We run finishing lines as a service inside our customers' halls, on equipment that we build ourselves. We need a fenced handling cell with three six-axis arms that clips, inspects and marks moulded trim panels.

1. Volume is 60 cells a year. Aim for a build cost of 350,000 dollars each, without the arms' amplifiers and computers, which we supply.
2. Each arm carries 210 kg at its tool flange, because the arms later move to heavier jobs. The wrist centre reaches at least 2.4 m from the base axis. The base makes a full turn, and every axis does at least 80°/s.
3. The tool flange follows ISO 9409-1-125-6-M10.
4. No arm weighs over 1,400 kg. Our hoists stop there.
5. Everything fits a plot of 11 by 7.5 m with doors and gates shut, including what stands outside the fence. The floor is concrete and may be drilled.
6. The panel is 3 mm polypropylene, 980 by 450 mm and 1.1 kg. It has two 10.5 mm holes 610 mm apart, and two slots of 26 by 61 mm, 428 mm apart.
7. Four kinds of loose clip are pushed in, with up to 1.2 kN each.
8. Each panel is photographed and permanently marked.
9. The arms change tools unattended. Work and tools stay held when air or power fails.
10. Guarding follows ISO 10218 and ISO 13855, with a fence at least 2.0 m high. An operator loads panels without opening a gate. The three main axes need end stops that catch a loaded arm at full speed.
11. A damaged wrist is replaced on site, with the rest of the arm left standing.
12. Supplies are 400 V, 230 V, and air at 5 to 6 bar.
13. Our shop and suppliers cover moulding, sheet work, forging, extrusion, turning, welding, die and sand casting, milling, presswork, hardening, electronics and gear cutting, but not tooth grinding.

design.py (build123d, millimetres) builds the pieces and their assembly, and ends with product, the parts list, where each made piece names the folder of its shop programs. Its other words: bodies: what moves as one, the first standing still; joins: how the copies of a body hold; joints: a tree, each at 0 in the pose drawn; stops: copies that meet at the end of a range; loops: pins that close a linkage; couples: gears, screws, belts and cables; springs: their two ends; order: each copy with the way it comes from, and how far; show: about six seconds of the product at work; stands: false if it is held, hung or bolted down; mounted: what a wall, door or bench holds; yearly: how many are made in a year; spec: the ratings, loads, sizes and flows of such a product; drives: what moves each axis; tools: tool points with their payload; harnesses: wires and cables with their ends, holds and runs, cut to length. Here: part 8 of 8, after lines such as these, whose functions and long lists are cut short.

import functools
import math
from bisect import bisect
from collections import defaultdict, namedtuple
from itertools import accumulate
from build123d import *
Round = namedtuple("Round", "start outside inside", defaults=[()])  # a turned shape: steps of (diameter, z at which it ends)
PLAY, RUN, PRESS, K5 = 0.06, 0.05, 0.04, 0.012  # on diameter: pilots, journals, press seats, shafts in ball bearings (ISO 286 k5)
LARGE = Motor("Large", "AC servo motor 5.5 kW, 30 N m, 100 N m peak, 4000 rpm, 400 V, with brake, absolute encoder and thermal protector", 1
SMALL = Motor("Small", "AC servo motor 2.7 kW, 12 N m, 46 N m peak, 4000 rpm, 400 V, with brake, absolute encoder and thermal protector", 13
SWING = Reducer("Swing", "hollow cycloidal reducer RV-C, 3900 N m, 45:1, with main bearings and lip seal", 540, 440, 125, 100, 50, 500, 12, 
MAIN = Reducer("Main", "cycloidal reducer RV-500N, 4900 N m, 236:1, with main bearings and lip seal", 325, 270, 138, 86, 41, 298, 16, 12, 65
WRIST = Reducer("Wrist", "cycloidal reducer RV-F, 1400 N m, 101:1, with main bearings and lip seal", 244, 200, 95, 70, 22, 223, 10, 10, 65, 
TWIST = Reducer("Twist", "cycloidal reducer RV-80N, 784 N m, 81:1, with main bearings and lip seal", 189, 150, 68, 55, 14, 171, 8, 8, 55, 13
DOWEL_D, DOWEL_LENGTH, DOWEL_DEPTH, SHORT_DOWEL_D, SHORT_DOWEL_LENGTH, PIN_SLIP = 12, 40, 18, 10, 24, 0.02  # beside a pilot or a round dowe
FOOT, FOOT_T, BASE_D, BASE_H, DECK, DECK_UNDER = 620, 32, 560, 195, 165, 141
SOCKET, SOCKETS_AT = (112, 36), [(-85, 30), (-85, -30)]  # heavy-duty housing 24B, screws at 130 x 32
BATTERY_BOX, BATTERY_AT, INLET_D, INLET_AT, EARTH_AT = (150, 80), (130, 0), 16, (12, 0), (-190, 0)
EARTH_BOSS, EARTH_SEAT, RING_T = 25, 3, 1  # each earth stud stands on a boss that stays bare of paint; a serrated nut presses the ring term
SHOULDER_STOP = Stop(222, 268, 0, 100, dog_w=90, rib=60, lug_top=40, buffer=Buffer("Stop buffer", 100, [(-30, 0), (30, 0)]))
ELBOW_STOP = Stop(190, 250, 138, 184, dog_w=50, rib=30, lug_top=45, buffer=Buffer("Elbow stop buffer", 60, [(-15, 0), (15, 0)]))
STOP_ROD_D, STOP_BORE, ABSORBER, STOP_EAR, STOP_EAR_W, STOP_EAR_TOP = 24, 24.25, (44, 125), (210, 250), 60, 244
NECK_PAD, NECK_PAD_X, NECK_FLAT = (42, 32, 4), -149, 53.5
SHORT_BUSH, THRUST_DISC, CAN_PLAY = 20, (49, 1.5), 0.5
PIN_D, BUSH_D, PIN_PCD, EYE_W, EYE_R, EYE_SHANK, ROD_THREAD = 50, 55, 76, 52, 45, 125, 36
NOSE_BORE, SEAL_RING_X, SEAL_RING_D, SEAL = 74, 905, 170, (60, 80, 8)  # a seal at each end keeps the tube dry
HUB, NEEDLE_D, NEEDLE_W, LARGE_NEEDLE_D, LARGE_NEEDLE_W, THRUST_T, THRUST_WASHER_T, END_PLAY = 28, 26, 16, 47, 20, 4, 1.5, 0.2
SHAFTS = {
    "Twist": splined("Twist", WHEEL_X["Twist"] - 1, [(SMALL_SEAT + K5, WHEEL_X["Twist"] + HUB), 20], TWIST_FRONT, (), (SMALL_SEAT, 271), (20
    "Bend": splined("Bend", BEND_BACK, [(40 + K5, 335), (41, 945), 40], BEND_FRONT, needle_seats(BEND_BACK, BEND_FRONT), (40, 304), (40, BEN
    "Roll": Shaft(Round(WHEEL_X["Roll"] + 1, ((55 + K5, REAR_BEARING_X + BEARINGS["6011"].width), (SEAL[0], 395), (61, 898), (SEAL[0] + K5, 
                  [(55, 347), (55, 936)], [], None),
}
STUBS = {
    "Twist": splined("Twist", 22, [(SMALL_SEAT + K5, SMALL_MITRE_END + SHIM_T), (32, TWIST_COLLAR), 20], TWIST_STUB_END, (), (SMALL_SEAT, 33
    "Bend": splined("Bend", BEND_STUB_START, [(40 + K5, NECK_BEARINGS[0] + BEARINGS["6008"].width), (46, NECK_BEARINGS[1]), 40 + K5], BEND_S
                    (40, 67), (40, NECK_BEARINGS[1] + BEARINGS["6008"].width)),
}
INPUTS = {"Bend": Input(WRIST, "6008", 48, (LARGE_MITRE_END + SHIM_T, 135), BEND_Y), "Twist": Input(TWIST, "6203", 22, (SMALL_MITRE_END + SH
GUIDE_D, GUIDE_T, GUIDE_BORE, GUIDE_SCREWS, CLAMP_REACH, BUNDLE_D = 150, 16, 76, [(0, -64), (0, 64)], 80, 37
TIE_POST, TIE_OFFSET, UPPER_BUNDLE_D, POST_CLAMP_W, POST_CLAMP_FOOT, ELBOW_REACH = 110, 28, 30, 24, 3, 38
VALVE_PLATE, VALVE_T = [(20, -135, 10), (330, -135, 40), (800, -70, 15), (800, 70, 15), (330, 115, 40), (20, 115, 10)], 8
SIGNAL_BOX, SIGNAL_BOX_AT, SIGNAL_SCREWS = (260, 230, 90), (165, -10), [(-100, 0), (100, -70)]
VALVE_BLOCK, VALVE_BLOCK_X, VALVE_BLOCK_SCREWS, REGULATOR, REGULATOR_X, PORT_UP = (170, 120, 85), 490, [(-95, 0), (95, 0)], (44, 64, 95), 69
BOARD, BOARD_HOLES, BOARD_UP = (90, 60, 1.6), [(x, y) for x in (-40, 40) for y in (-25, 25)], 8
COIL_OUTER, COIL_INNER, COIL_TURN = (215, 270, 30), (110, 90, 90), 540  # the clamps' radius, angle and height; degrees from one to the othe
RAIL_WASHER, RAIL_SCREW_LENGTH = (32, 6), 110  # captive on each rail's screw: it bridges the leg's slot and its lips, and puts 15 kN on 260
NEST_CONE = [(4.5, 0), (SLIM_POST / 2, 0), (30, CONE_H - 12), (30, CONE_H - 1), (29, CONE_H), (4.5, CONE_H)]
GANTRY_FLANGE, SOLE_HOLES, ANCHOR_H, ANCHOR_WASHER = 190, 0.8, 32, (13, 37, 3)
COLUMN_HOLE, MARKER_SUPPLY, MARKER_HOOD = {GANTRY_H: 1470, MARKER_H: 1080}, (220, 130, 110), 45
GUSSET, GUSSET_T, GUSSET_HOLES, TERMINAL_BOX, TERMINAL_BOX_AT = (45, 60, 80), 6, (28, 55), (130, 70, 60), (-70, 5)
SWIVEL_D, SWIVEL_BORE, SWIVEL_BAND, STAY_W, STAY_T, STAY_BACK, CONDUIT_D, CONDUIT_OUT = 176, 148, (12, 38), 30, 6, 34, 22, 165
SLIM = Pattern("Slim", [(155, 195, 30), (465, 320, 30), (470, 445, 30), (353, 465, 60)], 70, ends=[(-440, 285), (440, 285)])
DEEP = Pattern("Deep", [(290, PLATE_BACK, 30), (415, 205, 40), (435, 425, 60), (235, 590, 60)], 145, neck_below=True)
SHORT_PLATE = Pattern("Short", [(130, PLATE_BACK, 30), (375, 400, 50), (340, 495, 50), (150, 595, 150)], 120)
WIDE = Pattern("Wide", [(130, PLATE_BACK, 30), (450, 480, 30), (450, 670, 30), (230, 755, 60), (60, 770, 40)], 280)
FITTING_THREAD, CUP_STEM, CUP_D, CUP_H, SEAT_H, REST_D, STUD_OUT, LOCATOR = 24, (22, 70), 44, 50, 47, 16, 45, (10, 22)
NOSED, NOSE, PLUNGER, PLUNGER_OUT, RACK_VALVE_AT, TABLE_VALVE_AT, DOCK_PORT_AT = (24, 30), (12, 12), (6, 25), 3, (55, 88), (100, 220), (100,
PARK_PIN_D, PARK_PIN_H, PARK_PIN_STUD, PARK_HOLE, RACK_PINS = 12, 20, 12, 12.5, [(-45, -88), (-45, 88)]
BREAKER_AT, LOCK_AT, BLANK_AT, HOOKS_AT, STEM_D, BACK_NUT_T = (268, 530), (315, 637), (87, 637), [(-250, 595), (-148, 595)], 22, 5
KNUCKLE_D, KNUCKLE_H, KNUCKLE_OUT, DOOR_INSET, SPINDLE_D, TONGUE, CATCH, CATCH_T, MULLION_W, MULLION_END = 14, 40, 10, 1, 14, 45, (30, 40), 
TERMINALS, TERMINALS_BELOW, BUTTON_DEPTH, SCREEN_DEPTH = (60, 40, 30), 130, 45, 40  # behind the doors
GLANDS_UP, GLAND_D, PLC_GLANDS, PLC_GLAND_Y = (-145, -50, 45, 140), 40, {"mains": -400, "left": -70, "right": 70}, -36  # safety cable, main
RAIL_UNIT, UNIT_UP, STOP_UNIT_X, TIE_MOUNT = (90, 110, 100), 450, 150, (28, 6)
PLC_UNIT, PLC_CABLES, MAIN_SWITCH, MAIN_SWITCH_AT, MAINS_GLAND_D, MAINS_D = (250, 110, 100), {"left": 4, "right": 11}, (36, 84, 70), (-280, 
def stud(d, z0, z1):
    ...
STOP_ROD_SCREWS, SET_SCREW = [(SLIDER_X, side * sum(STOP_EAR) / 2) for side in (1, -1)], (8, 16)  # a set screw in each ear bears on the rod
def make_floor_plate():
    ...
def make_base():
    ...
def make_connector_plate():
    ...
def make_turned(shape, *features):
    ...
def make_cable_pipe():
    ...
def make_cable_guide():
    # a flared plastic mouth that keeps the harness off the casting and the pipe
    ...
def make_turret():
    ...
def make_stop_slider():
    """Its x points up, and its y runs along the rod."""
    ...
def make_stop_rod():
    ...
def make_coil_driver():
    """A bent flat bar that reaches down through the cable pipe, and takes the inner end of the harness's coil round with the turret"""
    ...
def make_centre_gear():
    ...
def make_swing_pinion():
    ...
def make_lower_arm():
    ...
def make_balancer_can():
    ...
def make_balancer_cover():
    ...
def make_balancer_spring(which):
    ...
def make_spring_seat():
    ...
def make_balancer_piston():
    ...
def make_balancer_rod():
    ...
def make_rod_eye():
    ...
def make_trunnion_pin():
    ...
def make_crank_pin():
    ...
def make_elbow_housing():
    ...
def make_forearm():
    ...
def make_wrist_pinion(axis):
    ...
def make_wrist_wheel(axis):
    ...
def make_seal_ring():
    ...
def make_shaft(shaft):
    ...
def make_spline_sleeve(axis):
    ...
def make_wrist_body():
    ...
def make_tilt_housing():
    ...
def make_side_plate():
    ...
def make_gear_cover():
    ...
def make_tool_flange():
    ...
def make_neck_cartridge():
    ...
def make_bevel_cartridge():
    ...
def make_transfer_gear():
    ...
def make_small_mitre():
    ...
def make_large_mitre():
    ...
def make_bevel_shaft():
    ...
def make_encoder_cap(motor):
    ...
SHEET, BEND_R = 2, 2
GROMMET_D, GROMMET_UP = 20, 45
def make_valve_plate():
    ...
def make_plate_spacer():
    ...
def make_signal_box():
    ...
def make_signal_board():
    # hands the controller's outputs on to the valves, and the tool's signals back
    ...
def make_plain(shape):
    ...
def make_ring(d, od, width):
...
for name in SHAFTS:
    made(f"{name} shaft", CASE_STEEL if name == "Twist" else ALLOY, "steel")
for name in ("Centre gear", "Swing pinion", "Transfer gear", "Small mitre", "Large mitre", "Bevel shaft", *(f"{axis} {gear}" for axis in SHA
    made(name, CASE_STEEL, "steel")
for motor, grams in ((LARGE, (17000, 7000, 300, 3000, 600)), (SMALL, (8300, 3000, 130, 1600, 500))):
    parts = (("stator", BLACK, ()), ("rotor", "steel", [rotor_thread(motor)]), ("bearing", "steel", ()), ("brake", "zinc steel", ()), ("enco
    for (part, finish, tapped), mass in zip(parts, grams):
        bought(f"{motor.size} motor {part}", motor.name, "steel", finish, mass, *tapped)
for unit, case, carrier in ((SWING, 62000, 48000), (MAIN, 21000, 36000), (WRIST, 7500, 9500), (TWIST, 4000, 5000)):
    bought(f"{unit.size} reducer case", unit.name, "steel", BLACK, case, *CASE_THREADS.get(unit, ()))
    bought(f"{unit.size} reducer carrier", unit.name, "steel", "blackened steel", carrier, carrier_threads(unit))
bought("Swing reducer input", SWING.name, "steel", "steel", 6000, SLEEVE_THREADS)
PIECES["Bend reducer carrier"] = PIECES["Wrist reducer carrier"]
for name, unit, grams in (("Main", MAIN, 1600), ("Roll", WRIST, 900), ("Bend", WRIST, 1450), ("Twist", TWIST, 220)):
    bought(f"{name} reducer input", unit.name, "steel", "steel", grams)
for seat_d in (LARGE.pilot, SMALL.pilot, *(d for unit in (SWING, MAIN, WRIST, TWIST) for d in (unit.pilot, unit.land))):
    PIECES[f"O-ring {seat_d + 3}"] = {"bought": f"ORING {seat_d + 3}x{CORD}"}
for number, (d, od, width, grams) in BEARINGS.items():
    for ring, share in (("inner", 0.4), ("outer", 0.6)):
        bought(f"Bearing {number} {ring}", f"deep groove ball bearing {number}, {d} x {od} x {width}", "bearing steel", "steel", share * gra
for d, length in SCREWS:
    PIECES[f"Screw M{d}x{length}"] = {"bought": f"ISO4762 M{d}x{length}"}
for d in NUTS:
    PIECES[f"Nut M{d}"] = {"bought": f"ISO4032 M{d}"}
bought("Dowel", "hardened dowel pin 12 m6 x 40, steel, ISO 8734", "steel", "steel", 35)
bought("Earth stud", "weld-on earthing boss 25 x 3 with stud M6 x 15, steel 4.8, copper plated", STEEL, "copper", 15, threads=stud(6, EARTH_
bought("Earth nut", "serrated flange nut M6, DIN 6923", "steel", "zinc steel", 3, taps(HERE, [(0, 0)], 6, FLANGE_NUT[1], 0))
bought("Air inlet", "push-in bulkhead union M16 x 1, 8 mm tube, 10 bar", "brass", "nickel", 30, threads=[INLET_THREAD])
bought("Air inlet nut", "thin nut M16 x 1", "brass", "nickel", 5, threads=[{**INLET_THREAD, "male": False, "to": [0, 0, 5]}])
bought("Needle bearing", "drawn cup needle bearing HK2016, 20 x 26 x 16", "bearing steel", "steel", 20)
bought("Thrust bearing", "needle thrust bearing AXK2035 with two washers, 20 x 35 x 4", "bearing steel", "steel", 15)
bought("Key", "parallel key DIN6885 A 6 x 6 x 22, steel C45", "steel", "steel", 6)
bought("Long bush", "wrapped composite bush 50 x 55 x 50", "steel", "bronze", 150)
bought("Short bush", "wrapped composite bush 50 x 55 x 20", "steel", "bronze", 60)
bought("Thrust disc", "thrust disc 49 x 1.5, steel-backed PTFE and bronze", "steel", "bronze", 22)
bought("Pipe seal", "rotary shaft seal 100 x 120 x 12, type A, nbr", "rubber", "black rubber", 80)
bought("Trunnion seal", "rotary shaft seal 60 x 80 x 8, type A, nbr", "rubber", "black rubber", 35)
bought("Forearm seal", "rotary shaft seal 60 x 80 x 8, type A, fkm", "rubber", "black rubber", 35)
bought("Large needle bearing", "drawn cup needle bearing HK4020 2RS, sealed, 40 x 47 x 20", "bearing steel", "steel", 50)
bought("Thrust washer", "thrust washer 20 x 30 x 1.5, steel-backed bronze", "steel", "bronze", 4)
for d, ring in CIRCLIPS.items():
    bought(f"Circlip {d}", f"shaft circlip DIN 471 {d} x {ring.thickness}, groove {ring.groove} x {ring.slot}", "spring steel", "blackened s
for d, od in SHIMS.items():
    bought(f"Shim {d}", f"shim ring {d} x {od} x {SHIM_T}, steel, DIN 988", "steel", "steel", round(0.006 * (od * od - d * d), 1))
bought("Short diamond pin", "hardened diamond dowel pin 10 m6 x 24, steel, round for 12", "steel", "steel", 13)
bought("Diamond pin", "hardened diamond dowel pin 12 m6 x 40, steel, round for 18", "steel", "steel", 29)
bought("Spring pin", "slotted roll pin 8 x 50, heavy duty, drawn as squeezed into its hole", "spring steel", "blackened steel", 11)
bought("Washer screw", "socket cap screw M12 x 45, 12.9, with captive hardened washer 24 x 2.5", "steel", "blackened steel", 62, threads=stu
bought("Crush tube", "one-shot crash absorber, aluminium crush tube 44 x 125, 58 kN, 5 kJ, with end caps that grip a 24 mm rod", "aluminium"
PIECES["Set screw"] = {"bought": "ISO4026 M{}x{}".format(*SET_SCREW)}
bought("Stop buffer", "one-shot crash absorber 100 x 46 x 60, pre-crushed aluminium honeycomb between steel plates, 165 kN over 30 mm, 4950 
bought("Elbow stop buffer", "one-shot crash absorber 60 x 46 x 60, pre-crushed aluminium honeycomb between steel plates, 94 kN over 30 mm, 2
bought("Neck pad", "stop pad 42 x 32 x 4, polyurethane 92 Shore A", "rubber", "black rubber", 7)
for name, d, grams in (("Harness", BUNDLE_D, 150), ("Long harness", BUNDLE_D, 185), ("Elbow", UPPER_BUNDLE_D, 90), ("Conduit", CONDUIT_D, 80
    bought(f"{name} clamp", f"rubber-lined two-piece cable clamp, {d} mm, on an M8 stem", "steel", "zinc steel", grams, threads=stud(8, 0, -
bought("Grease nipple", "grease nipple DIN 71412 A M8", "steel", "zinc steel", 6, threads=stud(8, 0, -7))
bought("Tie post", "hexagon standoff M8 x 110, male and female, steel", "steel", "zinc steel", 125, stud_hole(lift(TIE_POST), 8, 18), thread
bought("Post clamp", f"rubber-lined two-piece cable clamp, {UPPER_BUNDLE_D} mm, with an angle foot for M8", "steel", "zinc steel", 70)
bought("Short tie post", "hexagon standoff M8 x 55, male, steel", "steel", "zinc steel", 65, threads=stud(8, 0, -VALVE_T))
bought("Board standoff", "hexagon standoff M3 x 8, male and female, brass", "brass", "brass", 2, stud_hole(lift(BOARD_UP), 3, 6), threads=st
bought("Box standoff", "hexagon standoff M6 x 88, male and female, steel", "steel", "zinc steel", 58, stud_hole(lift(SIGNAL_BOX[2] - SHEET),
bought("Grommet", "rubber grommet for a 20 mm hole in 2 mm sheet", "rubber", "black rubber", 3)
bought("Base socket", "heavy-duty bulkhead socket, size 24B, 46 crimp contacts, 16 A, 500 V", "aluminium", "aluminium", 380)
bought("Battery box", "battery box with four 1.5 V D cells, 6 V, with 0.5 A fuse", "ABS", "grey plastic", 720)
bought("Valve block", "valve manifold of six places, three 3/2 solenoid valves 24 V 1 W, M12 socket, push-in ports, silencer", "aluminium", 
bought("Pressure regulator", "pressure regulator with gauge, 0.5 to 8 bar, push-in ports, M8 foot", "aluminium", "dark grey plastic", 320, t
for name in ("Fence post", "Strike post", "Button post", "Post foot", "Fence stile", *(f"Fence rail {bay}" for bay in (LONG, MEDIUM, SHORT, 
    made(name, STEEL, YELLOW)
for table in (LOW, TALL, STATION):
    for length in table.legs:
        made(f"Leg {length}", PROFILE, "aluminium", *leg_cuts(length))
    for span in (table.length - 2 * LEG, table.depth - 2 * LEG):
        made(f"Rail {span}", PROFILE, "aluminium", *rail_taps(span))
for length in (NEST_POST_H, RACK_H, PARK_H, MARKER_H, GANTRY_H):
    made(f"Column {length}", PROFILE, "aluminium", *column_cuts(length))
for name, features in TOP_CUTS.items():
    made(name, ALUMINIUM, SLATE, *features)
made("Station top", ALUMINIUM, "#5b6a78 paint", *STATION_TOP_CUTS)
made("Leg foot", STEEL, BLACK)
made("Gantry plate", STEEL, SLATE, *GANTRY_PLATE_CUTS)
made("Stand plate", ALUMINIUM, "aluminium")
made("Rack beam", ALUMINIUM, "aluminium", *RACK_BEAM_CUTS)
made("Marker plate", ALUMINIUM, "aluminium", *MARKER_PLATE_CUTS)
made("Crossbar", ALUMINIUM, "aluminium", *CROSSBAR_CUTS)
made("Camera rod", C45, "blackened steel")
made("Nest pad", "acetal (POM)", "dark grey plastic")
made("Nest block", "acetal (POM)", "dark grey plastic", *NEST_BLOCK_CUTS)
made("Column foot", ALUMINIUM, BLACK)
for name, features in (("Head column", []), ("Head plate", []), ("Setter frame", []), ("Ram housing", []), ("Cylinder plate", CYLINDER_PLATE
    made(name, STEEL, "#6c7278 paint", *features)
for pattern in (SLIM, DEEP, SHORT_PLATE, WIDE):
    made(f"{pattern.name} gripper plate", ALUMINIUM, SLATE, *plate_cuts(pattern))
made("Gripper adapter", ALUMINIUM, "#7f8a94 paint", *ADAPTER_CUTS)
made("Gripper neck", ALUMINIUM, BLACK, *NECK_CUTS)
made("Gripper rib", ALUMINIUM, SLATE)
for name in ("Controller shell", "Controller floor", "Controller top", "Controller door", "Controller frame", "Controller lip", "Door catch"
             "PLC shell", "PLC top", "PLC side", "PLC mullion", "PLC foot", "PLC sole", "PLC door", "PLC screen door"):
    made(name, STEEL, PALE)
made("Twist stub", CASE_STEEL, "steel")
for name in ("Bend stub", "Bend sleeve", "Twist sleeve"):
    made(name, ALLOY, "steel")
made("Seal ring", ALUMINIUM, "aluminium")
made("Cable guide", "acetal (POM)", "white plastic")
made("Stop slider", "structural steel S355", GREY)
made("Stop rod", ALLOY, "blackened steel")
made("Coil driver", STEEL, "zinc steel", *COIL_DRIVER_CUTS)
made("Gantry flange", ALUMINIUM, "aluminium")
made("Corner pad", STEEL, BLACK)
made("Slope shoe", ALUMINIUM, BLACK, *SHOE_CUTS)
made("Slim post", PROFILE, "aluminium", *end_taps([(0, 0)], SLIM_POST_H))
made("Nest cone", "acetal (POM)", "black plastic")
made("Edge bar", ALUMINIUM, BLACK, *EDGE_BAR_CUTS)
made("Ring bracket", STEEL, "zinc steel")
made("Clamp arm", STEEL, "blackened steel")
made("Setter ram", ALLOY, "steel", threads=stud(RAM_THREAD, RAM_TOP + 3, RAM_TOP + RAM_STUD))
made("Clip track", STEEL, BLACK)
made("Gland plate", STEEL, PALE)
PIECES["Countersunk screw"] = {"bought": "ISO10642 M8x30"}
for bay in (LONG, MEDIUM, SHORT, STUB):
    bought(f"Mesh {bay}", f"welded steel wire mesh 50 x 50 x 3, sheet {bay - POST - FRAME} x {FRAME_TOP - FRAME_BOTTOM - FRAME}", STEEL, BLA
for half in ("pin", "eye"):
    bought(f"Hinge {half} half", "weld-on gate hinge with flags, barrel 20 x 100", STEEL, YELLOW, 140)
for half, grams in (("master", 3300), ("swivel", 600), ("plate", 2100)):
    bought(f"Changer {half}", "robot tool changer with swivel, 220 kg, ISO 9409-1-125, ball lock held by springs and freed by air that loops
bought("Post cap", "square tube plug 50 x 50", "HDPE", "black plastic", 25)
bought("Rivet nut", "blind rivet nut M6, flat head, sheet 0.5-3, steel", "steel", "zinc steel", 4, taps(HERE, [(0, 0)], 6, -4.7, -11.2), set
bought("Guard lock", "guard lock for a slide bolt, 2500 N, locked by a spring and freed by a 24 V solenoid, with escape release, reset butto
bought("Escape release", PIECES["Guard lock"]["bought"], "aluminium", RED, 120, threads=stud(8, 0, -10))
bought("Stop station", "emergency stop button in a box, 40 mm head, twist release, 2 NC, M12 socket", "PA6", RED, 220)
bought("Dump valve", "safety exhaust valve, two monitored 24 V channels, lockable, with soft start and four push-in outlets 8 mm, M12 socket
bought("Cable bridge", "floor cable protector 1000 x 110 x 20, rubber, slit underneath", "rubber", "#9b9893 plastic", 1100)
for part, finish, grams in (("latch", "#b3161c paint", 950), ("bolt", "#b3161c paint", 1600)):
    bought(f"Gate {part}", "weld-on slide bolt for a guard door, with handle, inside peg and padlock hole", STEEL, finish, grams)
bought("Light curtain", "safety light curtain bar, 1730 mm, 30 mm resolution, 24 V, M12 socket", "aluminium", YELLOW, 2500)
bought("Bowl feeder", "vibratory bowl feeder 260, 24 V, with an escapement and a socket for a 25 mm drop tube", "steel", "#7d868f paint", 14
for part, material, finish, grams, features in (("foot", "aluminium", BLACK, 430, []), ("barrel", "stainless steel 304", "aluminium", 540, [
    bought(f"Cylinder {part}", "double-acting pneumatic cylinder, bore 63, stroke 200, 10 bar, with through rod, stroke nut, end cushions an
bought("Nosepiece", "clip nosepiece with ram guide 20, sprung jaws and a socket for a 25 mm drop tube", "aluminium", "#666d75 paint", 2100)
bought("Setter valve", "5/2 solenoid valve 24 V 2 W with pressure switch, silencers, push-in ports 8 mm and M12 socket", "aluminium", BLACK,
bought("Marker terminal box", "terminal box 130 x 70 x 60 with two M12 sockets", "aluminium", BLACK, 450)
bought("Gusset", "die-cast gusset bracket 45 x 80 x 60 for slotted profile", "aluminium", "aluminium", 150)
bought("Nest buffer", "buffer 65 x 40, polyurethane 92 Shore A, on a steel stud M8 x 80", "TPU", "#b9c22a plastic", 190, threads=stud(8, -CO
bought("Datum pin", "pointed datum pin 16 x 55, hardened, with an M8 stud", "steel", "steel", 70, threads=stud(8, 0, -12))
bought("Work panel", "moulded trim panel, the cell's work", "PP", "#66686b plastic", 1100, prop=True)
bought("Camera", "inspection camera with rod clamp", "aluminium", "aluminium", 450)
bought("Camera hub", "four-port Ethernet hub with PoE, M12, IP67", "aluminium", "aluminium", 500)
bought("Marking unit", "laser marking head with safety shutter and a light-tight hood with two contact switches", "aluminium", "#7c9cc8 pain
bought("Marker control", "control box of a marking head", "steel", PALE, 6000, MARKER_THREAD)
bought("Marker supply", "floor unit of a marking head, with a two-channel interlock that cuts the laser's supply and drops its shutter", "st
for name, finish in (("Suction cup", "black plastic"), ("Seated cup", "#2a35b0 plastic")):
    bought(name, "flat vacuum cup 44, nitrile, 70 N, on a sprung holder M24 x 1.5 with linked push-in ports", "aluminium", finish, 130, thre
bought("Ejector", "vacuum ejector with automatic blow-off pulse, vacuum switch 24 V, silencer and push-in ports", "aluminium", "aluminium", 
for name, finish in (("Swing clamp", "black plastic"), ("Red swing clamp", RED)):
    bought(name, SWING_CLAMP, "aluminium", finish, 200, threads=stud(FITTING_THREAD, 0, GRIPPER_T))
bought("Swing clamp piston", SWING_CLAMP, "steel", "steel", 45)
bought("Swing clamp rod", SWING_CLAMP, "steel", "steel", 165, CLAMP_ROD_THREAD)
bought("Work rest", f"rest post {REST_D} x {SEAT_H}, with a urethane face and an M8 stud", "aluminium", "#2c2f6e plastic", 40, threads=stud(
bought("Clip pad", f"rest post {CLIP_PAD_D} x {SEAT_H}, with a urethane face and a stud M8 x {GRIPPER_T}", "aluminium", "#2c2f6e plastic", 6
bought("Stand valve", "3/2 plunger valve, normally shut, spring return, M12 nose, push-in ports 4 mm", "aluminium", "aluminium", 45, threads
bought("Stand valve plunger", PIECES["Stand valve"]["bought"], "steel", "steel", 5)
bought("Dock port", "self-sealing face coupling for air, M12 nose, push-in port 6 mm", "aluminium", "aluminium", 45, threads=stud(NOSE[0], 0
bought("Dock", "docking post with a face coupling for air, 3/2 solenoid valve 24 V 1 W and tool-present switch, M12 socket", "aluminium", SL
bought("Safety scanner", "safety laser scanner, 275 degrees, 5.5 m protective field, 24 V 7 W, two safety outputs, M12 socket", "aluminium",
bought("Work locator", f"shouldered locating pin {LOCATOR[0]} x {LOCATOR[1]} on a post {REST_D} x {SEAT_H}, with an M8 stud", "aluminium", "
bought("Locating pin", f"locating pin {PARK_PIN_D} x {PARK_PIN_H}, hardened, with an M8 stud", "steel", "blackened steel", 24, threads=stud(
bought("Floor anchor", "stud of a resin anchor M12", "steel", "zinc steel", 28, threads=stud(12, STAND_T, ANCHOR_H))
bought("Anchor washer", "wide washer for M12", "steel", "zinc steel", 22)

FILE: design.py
bought("Rail screw", "socket cap screw M8 x 110, 8.8, with captive hardened washer 32 x 6, for slotted profile", "steel", "zinc steel", 85, threads=stud(8, RAIL_WASHER[1] - RAIL_SCREW_LENGTH + 28, RAIL_WASHER[1] - RAIL_SCREW_LENGTH))
bought("Large grommet", "rubber grommet for a 40 mm hole in 2 mm sheet", "rubber", "black rubber", 6)
bought("Tie mount", "self-adhesive cable tie mount 28 x 28", "nylon", "black plastic", 3)
bought("Stop unit", "safety relay with an instant stop signal for the drives and two contactors that drop out after a delay, set to 1 s, 24 V coils, 400 V 32 A, with a clip for a top-hat rail", "PA6", "yellow plastic", 1100)
bought("Safety PLC", "safety PLC 24 V 12 W with Ethernet, two safe I/O modules and fused outputs, with a clip for a top-hat rail", "PA6", "yellow plastic", 1200)
bought("Main switch", "two-pole circuit breaker and isolator, 230 V 6 A, lockable, screw terminals, with a clip for a top-hat rail", "PA6", "grey plastic", 240)
GLAND_THREAD = {"male": True, "d": MAINS_GLAND_D, "pitch": 1.5, "from": [0, 0, 0], "to": [0, 0, -10]}
bought("Cable gland", "cable gland M20 x 1.5 with strain relief, for 6 to 12 mm", "nylon", "grey plastic", 12, threads=[GLAND_THREAD])
bought("Gland nut", "lock nut M20 x 1.5 for a cable gland", "nylon", "grey plastic", 3, threads=[{**GLAND_THREAD, "male": False, "to": [0, 0, 6]}])
bought("Power supply", "enclosed power supply 230 V to 24 V 5 A, with switch and fuse, with a clip for a top-hat rail", "aluminium", "aluminium", 750)
for hand in ("left", "right"):
    for half, grams in (("pin", 65), ("cap", 45)):
        bought(f"Door hinge {hand} {half}", f"weld-on lift-off hinge with flags, barrel 14 x 80, {hand}", STEEL, PALE, grams)
bought("Operator panel", "operator panel with mode key and lamps", "ABS", "#2c2f2e plastic", 1500)
STEM_THREAD = {"male": True, "d": STEM_D, "pitch": 1.5, "from": [0, 0, 0], "to": [0, 0, -12]}
bought("Stop button", "emergency stop button 22 mm, 40 mm head, twist release, 2 NC", "PA6", RED, 60, threads=[{**STEM_THREAD, "to": [0, 0, -18]}])
bought("Start button", "push button 22 mm, 1 NO", "PA6", "green plastic", 35, threads=[{**STEM_THREAD, "to": [0, 0, -18]}])
bought("Back nut", "thin lock nut M22 x 1.5", "brass", "zinc steel", 12, threads=[{**STEM_THREAD, "male": False, "to": [0, 0, BACK_NUT_T]}])
bought("Breaker handle", "rotary door handle for a main breaker", "ABS", "black plastic", 180, threads=[STEM_THREAD])
for body, spindle, what, grams in (("Lock body", "Lock spindle", "square key", 30), ("Handle body", "Handle lever", "lever", 190)):
    bought(body, f"quarter-turn cabinet lock with friction spring and {what}", "zinc", "chrome", 30, threads=[STEM_THREAD])
    bought(spindle, PIECES[body]["bought"], "zinc", "chrome", grams, SPINDLE_THREAD)
bought("Lock tongue", f"flat cam {TONGUE} for a quarter-turn lock, 8 mm square", "steel", "zinc steel", 28)
bought("Blanking plug", "blanking plug for a 22 mm hole", "zinc", "chrome", 30, threads=[STEM_THREAD])
bought("Cable hook", "cable peg for a teach pendant", "steel", "zinc steel", 60, threads=[STEM_THREAD])
bought("Terminal rail", "top-hat rail EN 60715 35 x 7.5, 100 long", STEEL, "zinc steel", 35)
bought("Terminal strip", "six pluggable terminals that clip on a top-hat rail", "nylon", "grey plastic", 70)
bought("Touch screen", "10 inch touch panel, 24 V", "ABS", "#4a55a8 plastic", 1400, SCREEN_THREADS)
bought("Lifting eye", "eye bolt DIN580 M12, 340 kg, steel C15E, zinc-plated", "steel", "zinc steel", 170, threads=stud(12, 0, -20.5))

if __name__ == "__main__":
    assembly = Compound(children=[
        *copies("Turret", make_turret()),  # Turret
        *copies("Centre gear", make_centre_gear()),  # Centre gear
        *copies("Cable pipe", make_cable_pipe()),  # Cable pipe
        *copies("Base", make_base()),  # Base
        *copies("Large encoder cap", make_encoder_cap(LARGE)),  # Large encoder cap
        *copies("Swing pinion", make_swing_pinion()),  # Swing pinion
        *copies("Lower arm", make_lower_arm()),  # Lower arm
        *copies("Elbow housing", make_elbow_housing()),  # Elbow housing
        *copies("Forearm", make_forearm()),  # Forearm
        *copies("Roll shaft", make_shaft(SHAFTS["Roll"])),  # Roll shaft
        *copies("Wrist body", make_wrist_body()),  # Wrist body
        *copies("Bend shaft", make_shaft(SHAFTS["Bend"])),  # Bend shaft
        *copies("Large mitre", make_large_mitre()),  # Large mitre
        *copies("Neck cartridge", make_neck_cartridge()),  # Neck cartridge
        *copies("Twist shaft", make_shaft(SHAFTS["Twist"])),  # Twist shaft
        *copies("Bend stub", make_shaft(STUBS["Bend"])),  # Bend stub
        *copies("Twist stub", make_shaft(STUBS["Twist"])),  # Twist stub
        *copies("Bend sleeve", make_spline_sleeve("Bend")),  # Bend sleeve
        *copies("Twist sleeve", make_spline_sleeve("Twist")),  # Twist sleeve
        *copies("Seal ring", make_seal_ring()),  # Seal ring
        *copies("Cable guide", make_cable_guide()),  # Cable guide
        *copies("Stop slider", make_stop_slider()),  # Stop slider
        *copies("Stop rod", make_stop_rod()),  # Stop rod
        *copies("Coil driver", make_coil_driver()),  # Coil driver

        *copies("Small mitre", make_small_mitre()),  # Small mitre
        *copies("Tilt housing", make_tilt_housing()),  # Tilt housing
        *copies("Bevel cartridge", make_bevel_cartridge()),  # Bevel cartridge
        *copies("Bevel shaft", make_bevel_shaft()),  # Bevel shaft
        *copies("Transfer gear", make_transfer_gear()),  # Transfer gear
        *copies("Side plate", make_side_plate()),  # Side plate
        *copies("Gear cover", make_gear_cover()),  # Gear cover
        *copies("Tool flange", make_tool_flange()),  # Tool flange
        *copies("Roll wheel", make_wrist_wheel("Roll")),  # Roll wheel
        *copies("Bend wheel", make_wrist_wheel("Bend")),  # Bend wheel
        *copies("Twist wheel", make_wrist_wheel("Twist")),  # Twist wheel
        *copies("Small encoder cap", make_encoder_cap(SMALL)),  # Small encoder cap
        *copies("Twist pinion", make_wrist_pinion("Twist")),  # Twist pinion
        *copies("Bend pinion", make_wrist_pinion("Bend")),  # Bend pinion
        *copies("Roll pinion", make_wrist_pinion("Roll")),  # Roll pinion
        *copies("Balancer can", make_balancer_can()),  # Balancer can
        *copies("Outer spring", make_balancer_spring("Outer")),  # Outer spring
        *copies("Middle spring", make_balancer_spring("Middle")),  # Middle spring
        *copies("Inner spring", make_balancer_spring("Inner")),  # Inner spring
        *copies("Core spring", make_balancer_spring("Core")),  # Core spring
        *copies("Spring seat", make_spring_seat()),  # Spring seat
        *copies("Balancer piston", make_balancer_piston()),  # Balancer piston
        *copies("Balancer rod", make_balancer_rod()),  # Balancer rod
        *copies("Rod eye", make_rod_eye()),  # Rod eye
        *copies("Balancer cover", make_balancer_cover()),  # Balancer cover
        *copies("Trunnion pin", make_trunnion_pin()),  # Trunnion pin
        *copies("Crank pin", make_crank_pin()),  # Crank pin
        *copies("Plate spacer", make_plate_spacer()),  # Plate spacer
        *copies("Valve plate", make_valve_plate()),  # Valve plate
        *copies("Signal board", make_signal_board()),  # Signal board
        *copies("Signal box", make_signal_box()),  # Signal box
        *copies("Connector plate", make_connector_plate()),  # Connector plate
        *copies("Floor plate", make_floor_plate()),  # Floor plate
        *copies("Leg foot", make_leg_foot()),  # Leg foot
        *copies("Table top", make_table_top("Table top")),  # Table top
        *copies("Leg 465", make_leg(465)),  # Leg 465
        *copies("Rail 880", make_rail(880)),  # Rail 880
        *copies("Rail 600", make_rail(600)),  # Rail 600
        *copies("Nest block", make_nest_block()),  # Nest block
        *copies("Nest pad", make_nest_pad()),  # Nest pad
        *copies("Gripper neck", make_gripper_neck()),  # Gripper neck
        *copies("Gripper adapter", make_gripper_adapter()),  # Gripper adapter
        *copies("Station top", make_station_top()),  # Station top
        *copies("Leg 945", make_leg(945)),  # Leg 945
        *copies("Rail 450", make_rail(450)),  # Rail 450
        *copies("Rail 295", make_rail(295)),  # Rail 295
        *copies("Head column", make_head_column()),  # Head column
        *copies("Head plate", make_head_plate()),  # Head plate
        *copies("Column foot", make_column_foot()),  # Column foot
        *copies("Stand plate", make_stand_plate()),  # Stand plate
        *copies("Column 750", make_column(750)),  # Column 750
        *copies("Rack beam", make_rack_beam()),  # Rack beam
        *copies("Column 880", make_column(880)),  # Column 880
        *copies("Wide gripper plate", make_gripper_plate(WIDE)),  # Wide gripper plate
        *copies("Gantry plate", make_gantry_plate()),  # Gantry plate
        *copies("Column 1875", make_column(1875)),  # Column 1875
        *copies("Crossbar", make_crossbar()),  # Crossbar
        *copies("Camera rod", make_camera_rod()),  # Camera rod
        *copies("Marker plate", make_marker_plate()),  # Marker plate
        *copies("Column 1340", make_column(1340)),  # Column 1340
        *copies("Post foot", make_post_foot()),  # Post foot
        *copies("Fence post", make_fence_post()),  # Fence post
        *copies("Strike post", make_fence_post(STRIKE_POST_CUTS)),  # Strike post
        *copies("Button post", make_fence_post(BUTTON_POST_CUTS)),  # Button post
        *copies("Finger guard", make_finger_guard()),  # Finger guard
        *copies("Fence stile", make_fence_stile()),  # Fence stile
        *copies("Fence rail 1220", make_fence_rail(1220)),  # Fence rail 1220
        *copies("Fence rail 1525", make_fence_rail(1525)),  # Fence rail 1525
        *copies("Fence rail 915", make_fence_rail(915)),  # Fence rail 915
        *copies("Fence rail 305", make_fence_rail(305)),  # Fence rail 305
        *copies("Controller shell", make_controller_shell()),  # Controller shell
        *copies("Controller floor", make_controller_floor()),  # Controller floor
        *copies("Door catch", make_door_catch()),  # Door catch
        *copies("Controller top", make_controller_top()),  # Controller top
        *copies("Controller lip", make_controller_lip()),  # Controller lip
        *copies("Controller door", make_controller_door()),  # Controller door
        *copies("Controller frame", make_controller_frame()),  # Controller frame
        *copies("PLC shell", make_plc_shell()),  # PLC shell
        *copies("PLC mullion", make_plc_mullion()),  # PLC mullion
        *copies("PLC top", make_plc_top()),  # PLC top
        *copies("PLC side", make_plc_side()),  # PLC side
        *copies("PLC foot", make_plc_foot()),  # PLC foot
        *copies("PLC sole", make_plc_sole()),  # PLC sole
        *copies("PLC screen door", make_plc_door(-1)),  # PLC screen door
        *copies("PLC door", make_plc_door(1)),  # PLC door
        *copies("Gland plate", make_gland_plate()),  # Gland plate
        *copies("Gantry flange", make_gantry_flange()),  # Gantry flange
        *copies("Corner pad", make_corner_pad()),  # Corner pad
        *copies("Nest top", make_table_top("Nest top")),  # Nest top
        *copies("Sloped top", make_table_top("Sloped top")),  # Sloped top
        *copies("Load top", make_table_top("Load top")),  # Load top
        *copies("Slope shoe", make_slope_shoe()),  # Slope shoe
        *copies("Slim post", make_slim_post()),  # Slim post
        *copies("Nest cone", make_turned(NEST_CONE)),  # Nest cone
        *copies("Edge bar", make_edge_bar()),  # Edge bar
        *copies("Ring bracket", make_ring_bracket()),  # Ring bracket
        *copies("Setter frame", make_setter_frame()),  # Setter frame
        *copies("Ram housing", make_ram_housing()),  # Ram housing
        *copies("Cylinder plate", make_cylinder_plate()),  # Cylinder plate
        *copies("Nose plate", make_nose_plate()),  # Nose plate
        *copies("Setter ram", make_setter_ram()),  # Setter ram
        *copies("Clip track", make_clip_track()),  # Clip track
        *copies("Slim gripper plate", make_gripper_plate(SLIM)),  # Slim gripper plate
        *copies("Deep gripper plate", make_gripper_plate(DEEP)),  # Deep gripper plate
        *copies("Short gripper plate", make_gripper_plate(SHORT_PLATE)),  # Short gripper plate
        *copies("Clamp arm", make_clamp_arm()),  # Clamp arm
        *copies("Gripper rib", make_gripper_rib()),  # Gripper rib
        *copies("Leg 1150", make_leg(1150)),  # Leg 1150
        *copies("Leg 1383", make_leg(1383)),  # Leg 1383
        *copies("Rail 560", make_rail(560)),  # Rail 560
        *copies("Column 135", make_column(135)),  # Column 135
        *copies("Set screw", make_set_screw(*SET_SCREW)),  # Set screw
        *copies("Crush tube", make_ring(STOP_ROD_D - PRESS, *ABSORBER)),  # Crush tube
        *copies("Pipe seal", make_shaft_seal(100, 120, 12)),  # Pipe seal
        *copies("Bearing 6830 inner", make_bearing_ring("6830", "inner")),  # Bearing 6830 inner
        *copies("Bearing 6830 outer", make_bearing_ring("6830", "outer")),  # Bearing 6830 outer
        *copies("Swing reducer input", make_swing_input()),  # Swing reducer input
        *copies("Swing reducer case", make_reducer_case(SWING)),  # Swing reducer case
        *copies("Swing reducer carrier", make_reducer_carrier(SWING)),  # Swing reducer carrier
        *copies("O-ring 443", make_o_ring(443)),  # O-ring 443
        *copies("O-ring 153", make_o_ring(153)),  # O-ring 153
        *copies("Tie post", make_standoff(8, 13, TIE_POST, 12, 18)),  # Tie post
        *copies("Large motor stator", make_motor_stator(LARGE)),  # Large motor stator
        *copies("Large motor rotor", make_motor_rotor(LARGE)),  # Large motor rotor
        *copies("Large motor bearing", make_motor_bearing(LARGE)),  # Large motor bearing
        *copies("Large motor brake", make_motor_brake(LARGE)),  # Large motor brake
        *copies("Large motor encoder", make_motor_encoder(LARGE)),  # Large motor encoder
        *copies("O-ring 117", make_o_ring(117)),  # O-ring 117
        *copies("Grease nipple", make_grease_nipple()),  # Grease nipple
        *copies("Main reducer case", make_reducer_case(MAIN)),  # Main reducer case
        *copies("Main reducer carrier", make_reducer_carrier(MAIN)),  # Main reducer carrier
        *copies("O-ring 273", make_o_ring(273)),  # O-ring 273
        *copies("Main reducer input", make_input_gear()),  # Main reducer input
        *copies("Stop buffer", make_stop_buffer(SHOULDER_STOP.buffer)),  # Stop buffer
        *copies("Elbow stop buffer", make_stop_buffer(ELBOW_STOP.buffer)),  # Elbow stop buffer
        *copies("Neck pad", make_flat(panel_of(*NECK_PAD[:2]), NECK_PAD[2])),  # Neck pad
        *copies("Washer screw", make_washer_screw(12, ROOT_SCREW_LENGTH, ROOT_WASHER)),  # Washer screw
        *copies("Harness clamp", make_harness_clamp(BUNDLE_D, CLAMP_REACH)),  # Harness clamp
        *copies("Long harness clamp", make_harness_clamp(BUNDLE_D, DECK_UNDER - COIL_OUTER[2])),  # Long harness clamp
        *copies("Elbow clamp", make_harness_clamp(UPPER_BUNDLE_D, ELBOW_REACH)),  # Elbow clamp
        *copies("Post clamp", make_post_clamp()),  # Post clamp
        *copies("Conduit clamp", make_harness_clamp(CONDUIT_D, PORT_UP)),  # Conduit clamp
        *copies("Spring pin", make_spring_pin()),  # Spring pin
        *copies("Short tie post", make_standoff(8, 13, TIE_POST / 2, VALVE_T)),  # Short tie post
        *copies("Bearing 6011 inner", make_bearing_ring("6011", "inner")),  # Bearing 6011 inner
        *copies("Bearing 6011 outer", make_bearing_ring("6011", "outer")),  # Bearing 6011 outer
        *copies("Key", make_key()),  # Key
        *copies("Roll reducer input", make_roll_input()),  # Roll reducer input
        *copies("Wrist reducer case", make_reducer_case(WRIST)),  # Wrist reducer case
        *copies("Wrist reducer carrier", make_reducer_carrier(WRIST)),  # Wrist reducer carrier
        *copies("O-ring 203", make_o_ring(203)),  # O-ring 203
        *copies("Needle bearing", make_ring(20.06, NEEDLE_D + 0.02, NEEDLE_W)),  # Needle bearing
        *copies("Bearing 6008 inner", make_bearing_ring("6008", "inner")),  # Bearing 6008 inner
        *copies("Bearing 6008 outer", make_bearing_ring("6008", "outer")),  # Bearing 6008 outer
        *copies("Bearing 6908 inner", make_bearing_ring("6908", "inner")),  # Bearing 6908 inner
        *copies("Bearing 6908 outer", make_bearing_ring("6908", "outer")),  # Bearing 6908 outer
        *copies("Thrust bearing", make_ring(20.1, 35, THRUST_T)),  # Thrust bearing
        *copies("Thrust washer", make_ring(20.2, 30, THRUST_WASHER_T)),  # Thrust washer
        *copies("Large needle bearing", make_ring(40.06, LARGE_NEEDLE_D + PRESS, LARGE_NEEDLE_W)),  # Large needle bearing
        *copies("Forearm seal", make_shaft_seal(*SEAL)),  # Forearm seal
        *copies("Circlip 20", make_circlip(20)),  # Circlip 20
        *copies("Circlip 40", make_circlip(40)),  # Circlip 40
        *copies("Shim 17", make_shim(17)),  # Shim 17
        *copies("Shim 20", make_shim(20)),  # Shim 20
        *copies("Shim 40", make_shim(40)),  # Shim 40
        *copies("Bearing 6812 inner", make_bearing_ring("6812", "inner")),  # Bearing 6812 inner
        *copies("Bearing 6812 outer", make_bearing_ring("6812", "outer")),  # Bearing 6812 outer
        *copies("Trunnion seal", make_shaft_seal(60, 80, 8)),  # Trunnion seal
        *copies("Bend reducer input", make_stub_input("Bend")),  # Bend reducer input
        *copies("Bend reducer carrier", make_reducer_carrier(WRIST, INPUTS["Bend"])),  # Bend reducer carrier
        *copies("Bearing 6203 inner", make_bearing_ring("6203", "inner")),  # Bearing 6203 inner
        *copies("Bearing 6203 outer", make_bearing_ring("6203", "outer")),  # Bearing 6203 outer
        *copies("Bearing 6204 inner", make_bearing_ring("6204", "inner")),  # Bearing 6204 inner
        *copies("Bearing 6204 outer", make_bearing_ring("6204", "outer")),  # Bearing 6204 outer
        *copies("Dowel", make_dowel(DOWEL_D, DOWEL_LENGTH)),  # Dowel
        *copies("Twist reducer input", make_stub_input("Twist")),  # Twist reducer input
        *copies("Twist reducer case", make_reducer_case(TWIST)),  # Twist reducer case
        *copies("Twist reducer carrier", make_reducer_carrier(TWIST, INPUTS["Twist"])),  # Twist reducer carrier
        *copies("O-ring 60", make_o_ring(60)),  # O-ring 60
        *copies("Small motor stator", make_motor_stator(SMALL)),  # Small motor stator
        *copies("Small motor rotor", make_motor_rotor(SMALL)),  # Small motor rotor
        *copies("Small motor bearing", make_motor_bearing(SMALL)),  # Small motor bearing
        *copies("Small motor brake", make_motor_brake(SMALL)),  # Small motor brake
        *copies("Small motor encoder", make_motor_encoder(SMALL)),  # Small motor encoder
        *copies("O-ring 113", make_o_ring(113)),  # O-ring 113
        *copies("Long bush", make_ring(PIN_D, BUSH_D + PRESS, 50)),  # Long bush
        *copies("Short bush", make_ring(PIN_D, BUSH_D + PRESS, SHORT_BUSH)),  # Short bush
        *copies("Thrust disc", make_plain(Round(0, (THRUST_DISC,)))),  # Thrust disc
        *copies("Pressure regulator", make_pressure_regulator()),  # Pressure regulator
        *copies("Valve block", make_valve_block()),  # Valve block
        *copies("Board standoff", make_standoff(3, 5.5, BOARD_UP, 6, 6)),  # Board standoff
        *copies("Box standoff", make_standoff(6, 10, SIGNAL_BOX[2] - SHEET, 8, 14)),  # Box standoff
        *copies("Grommet", make_grommet(GROMMET_D)),  # Grommet
        *copies("Large grommet", make_grommet(GLAND_D)),  # Large grommet
        *copies("Earth stud", make_plain(Round(0, ((EARTH_BOSS, EARTH_SEAT), (6, EARTH_SEAT + 15))))),  # Earth stud
        *copies("Earth nut", make_flange_nut()),  # Earth nut
        *copies("Air inlet", make_air_inlet()),  # Air inlet
        *copies("Air inlet nut", make_nut(INLET_D, 19, 5)),  # Air inlet nut
        *copies("Base socket", make_panel_unit(SOCKET, 28, 30)),  # Base socket
        *copies("Battery box", make_panel_unit(BATTERY_BOX, 14, 70)),  # Battery box
        *copies("Countersunk screw", make_countersunk_screw()),  # Countersunk screw
        *copies("Changer plate", make_changer_plate()),  # Changer plate
        *copies("Suction cup", make_suction_cup(CUP_H)),  # Suction cup
        *copies("Swing clamp", make_swing_clamp()),  # Swing clamp
        *copies("Swing clamp piston", make_swing_clamp_piston()),  # Swing clamp piston
        *copies("Work rest", make_work_rest()),  # Work rest
        *copies("Clip pad", make_clip_pad()),  # Clip pad
        *copies("Stand valve", make_nosed(PLUNGER[0] + RUN, PLUNGER[1] + 1)),  # Stand valve
        *copies("Stand valve plunger", make_plain(Round(0, (PLUNGER,)))),  # Stand valve plunger
        *copies("Dock port", make_nosed(5, 4)),  # Dock port
        *copies("Dock", make_dock()),  # Dock
        *copies("Safety scanner", make_scanner()),  # Safety scanner
        *copies("Work locator", make_work_locator()),  # Work locator
        *copies("Locating pin", make_locating_pin(PARK_PIN_H, PARK_PIN_STUD)),  # Locating pin
        *copies("Nut M8", make_nut(8, *NUTS[8])),  # Nut M8
        *copies("Floor anchor", make_floor_anchor()),  # Floor anchor
        *copies("Anchor washer", make_ring(*ANCHOR_WASHER)),  # Anchor washer
        *copies("Rail screw", make_washer_screw(8, RAIL_SCREW_LENGTH, RAIL_WASHER)),  # Rail screw
        *copies("Ejector", make_ejector()),  # Ejector
        *copies("Bowl feeder", make_bowl_feeder()),  # Bowl feeder
        *copies("Camera hub", make_camera_hub()),  # Camera hub
        *copies("Camera", make_camera()),  # Camera
        *copies("Marker control", make_marking_unit()),  # Marker control
        *copies("Marking unit", make_marking_unit(MARKER_HOOD)),  # Marking unit
        *copies("Marker supply", make_floor_box(*MARKER_SUPPLY)),  # Marker supply
        *copies("Changer master", make_changer_master()),  # Changer master
        *copies("Changer swivel", make_changer_swivel()),  # Changer swivel
        *copies("Mesh 1220", make_mesh(1220)),  # Mesh 1220
        *copies("Hinge eye half", make_hinge_eye_half()),  # Hinge eye half
        *copies("Hinge pin half", make_hinge_pin_half()),  # Hinge pin half
        *copies("Gate latch", make_gate_latch()),  # Gate latch
        *copies("Rivet nut", make_rivet_nut()),  # Rivet nut
        *copies("Guard lock", make_guard_lock()),  # Guard lock
        *copies("Gate bolt", make_gate_bolt()),  # Gate bolt
        *copies("Escape release", make_escape_release()),  # Escape release
        *copies("Stop station", make_stop_station()),  # Stop station
        *copies("Dump valve", make_dump_valve()),  # Dump valve
        *copies("Cable bridge", make_cable_bridge()),  # Cable bridge
        *copies("Mesh 1525", make_mesh(1525)),  # Mesh 1525
        *copies("Mesh 915", make_mesh(915)),  # Mesh 915
        *copies("Mesh 305", make_mesh(305)),  # Mesh 305
        *copies("Post cap", make_post_cap()),  # Post cap
        *copies("Light curtain", make_light_curtain()),  # Light curtain
        *copies("Door hinge left pin", make_door_hinge_pin(-1)),  # Door hinge left pin
        *copies("Door hinge left cap", make_door_hinge_cap(-1)),  # Door hinge left cap
        *copies("Breaker handle", make_breaker_handle()),  # Breaker handle
        *copies("Blanking plug", make_plain(Round(-12, ((STEM_D, 0), (28, 5))))),  # Blanking plug
        *copies("Cable hook", make_plain(Round(-12, ((STEM_D, 0), (26, 3), (14, 45), (30, 50))))),  # Cable hook
        *copies("Back nut", make_back_nut()),  # Back nut
        *copies("Operator panel", make_operator_panel()),  # Operator panel
        *copies("Nut M4", make_nut(4, *NUTS[4])),  # Nut M4
        *copies("Stop button", make_plain(Round(-BUTTON_DEPTH, ((STEM_D, 0), (29.5, 20), (40, 39))))),  # Stop button
        *copies("Start button", make_plain(Round(-BUTTON_DEPTH, ((STEM_D, 0), (29.5, 14))))),  # Start button
        *copies("Terminal rail", make_terminal_rail()),  # Terminal rail
        *copies("Terminal strip", make_rail_unit(TERMINALS)),  # Terminal strip
        *copies("Stop unit", make_rail_unit(RAIL_UNIT)),  # Stop unit
        *copies("Main switch", make_rail_unit(MAIN_SWITCH)),  # Main switch

        *copies("Cable gland", make_cable_gland()),  # Cable gland
        *copies("Gland nut", make_nut(MAINS_GLAND_D, 26, 6)),  # Gland nut
        *copies("Safety PLC", make_rail_unit(PLC_UNIT)),  # Safety PLC
        *copies("Power supply", make_rail_unit(RAIL_UNIT)),  # Power supply
        *copies("Tie mount", make_tie_mount()),  # Tie mount
        *copies("Lock body", make_lock_body()),  # Lock body
        *copies("Lock spindle", make_lock_spindle()),  # Lock spindle
        *copies("Lock tongue", make_lock_tongue()),  # Lock tongue
        *copies("Lifting eye", make_lifting_eye()),  # Lifting eye
        *copies("Nut M12", make_nut(12, *NUTS[12])),  # Nut M12
        *copies("Touch screen", make_touch_screen()),  # Touch screen
        *copies("Handle body", make_lock_body()),  # Handle body
        *copies("Handle lever", make_lock_spindle(150)),  # Handle lever
        *copies("Door hinge right pin", make_door_hinge_pin(1)),  # Door hinge right pin
        *copies("Door hinge right cap", make_door_hinge_cap(1)),  # Door hinge right cap
        *copies("Nest buffer", make_nest_buffer()),  # Nest buffer
        *copies("Datum pin", make_datum_pin()),  # Datum pin
        *copies("Work panel", make_work_panel()),  # Work panel
        *copies("Gusset", make_gusset()),  # Gusset
        *copies("Marker terminal box", make_floor_box(*TERMINAL_BOX)),  # Marker terminal box
        *copies("Cylinder foot", make_cylinder_foot()),  # Cylinder foot
        *copies("Cylinder barrel", make_cylinder_barrel()),  # Cylinder barrel
        *copies("Cylinder cap", make_cylinder_cap()),  # Cylinder cap
        *copies("Cylinder rod", make_cylinder_rod()),  # Cylinder rod
        *copies("Nosepiece", make_nosepiece()),  # Nosepiece
        *copies("Setter valve", make_setter_valve()),  # Setter valve
        *copies("Seated cup", make_suction_cup(SEAT_H)),  # Seated cup
        *copies("Red swing clamp", make_swing_clamp()),  # Red swing clamp
        *copies("Swing clamp rod", make_swing_clamp_rod()),  # Swing clamp rod
        *copies("Diamond pin", make_diamond_pin(DOWEL_D, DOWEL_LENGTH, DOWEL_DEPTH)),  # Diamond pin
        *copies("Short diamond pin", make_diamond_pin(SHORT_DOWEL_D, SHORT_DOWEL_LENGTH, SHORT_DOWEL_LENGTH / 2)),  # Short diamond pin
        *copies("Screw M8x30", make_screw(8, 30)),  # Screw M8x30
        *copies("Screw M16x70", make_screw(16, 70)),  # Screw M16x70
        *copies("Screw M16x50", make_screw(16, 50)),  # Screw M16x50
        *copies("Screw M6x16", make_screw(6, 16)),  # Screw M6x16
        *copies("Screw M4x10", make_screw(4, 10)),  # Screw M4x10
        *copies("Screw M10x70", make_screw(10, 70)),  # Screw M10x70
        *copies("Screw M12x35", make_screw(12, 35)),  # Screw M12x35
        *copies("Screw M8x20", make_screw(8, 20)),  # Screw M8x20
        *copies("Screw M8x12", make_screw(8, 12)),  # Screw M8x12
        *copies("Screw M12x65", make_screw(12, 65)),  # Screw M12x65
        *copies("Screw M16x55", make_screw(16, 55)),  # Screw M16x55
        *copies("Screw M10x16", make_screw(10, 16)),  # Screw M10x16
        *copies("Screw M10x65", make_screw(10, 65)),  # Screw M10x65
        *copies("Screw M5x16", make_screw(5, 16)),  # Screw M5x16
        *copies("Screw M10x45", make_screw(10, 45)),  # Screw M10x45
        *copies("Screw M10x40", make_screw(10, 40)),  # Screw M10x40
        *copies("Screw M8x55", make_screw(8, 55)),  # Screw M8x55
        *copies("Screw M10x25", make_screw(10, 25)),  # Screw M10x25
        *copies("Screw M8x10", make_screw(8, 10)),  # Screw M8x10
        *copies("Screw M8x25", make_screw(8, 25)),  # Screw M8x25
        *copies("Screw M8x80", make_screw(8, 80)),  # Screw M8x80
        *copies("Screw M3x6", make_screw(3, 6)),  # Screw M3x6
        *copies("Screw M6x12", make_screw(6, 12)),  # Screw M6x12
        *copies("Screw M8x16", make_screw(8, 16)),  # Screw M8x16
        *copies("Screw M4x8", make_screw(4, 8)),  # Screw M4x8
        *copies("Screw M20x60", make_screw(20, 60)),  # Screw M20x60
        *copies("Screw M8x100", make_screw(8, 100)),  # Screw M8x100
        *copies("Screw M8x35", make_screw(8, 35)),  # Screw M8x35
        *copies("Screw M6x20", make_screw(6, 20)),  # Screw M6x20
        *copies("Screw M6x45", make_screw(6, 45)),  # Screw M6x45
        *copies("Screw M4x16", make_screw(4, 16)),  # Screw M4x16
        *copies("Screw M5x8", make_screw(5, 8)),  # Screw M5x8
        *copies("Screw M4x30", make_screw(4, 30)),  # Screw M4x30
        *copies("Screw M6x25", make_screw(6, 25)),  # Screw M6x25
    ])

product = {
    "name": "Fenced handling cell with three six-axis arms",
    "yearly": 60,
    "pieces": {name: PIECES[name] for name in PLACES},
    "bodies": BODIES,
    "joins": JOINS,
    "joints": JOINTS,
    "stops": STOPS,
    "loops": LOOPS,
    "couples": COUPLES,
    "springs": COILS,
    "drives": DRIVES,
    "tools": TOOLS,
    "harnesses": HARNESSES,
    "order": ORDER,
    "show": SHOW,
    "stands": False,
    "mounted": [copy.name for copy in MOUNTED],
    "spec": SPEC,
}
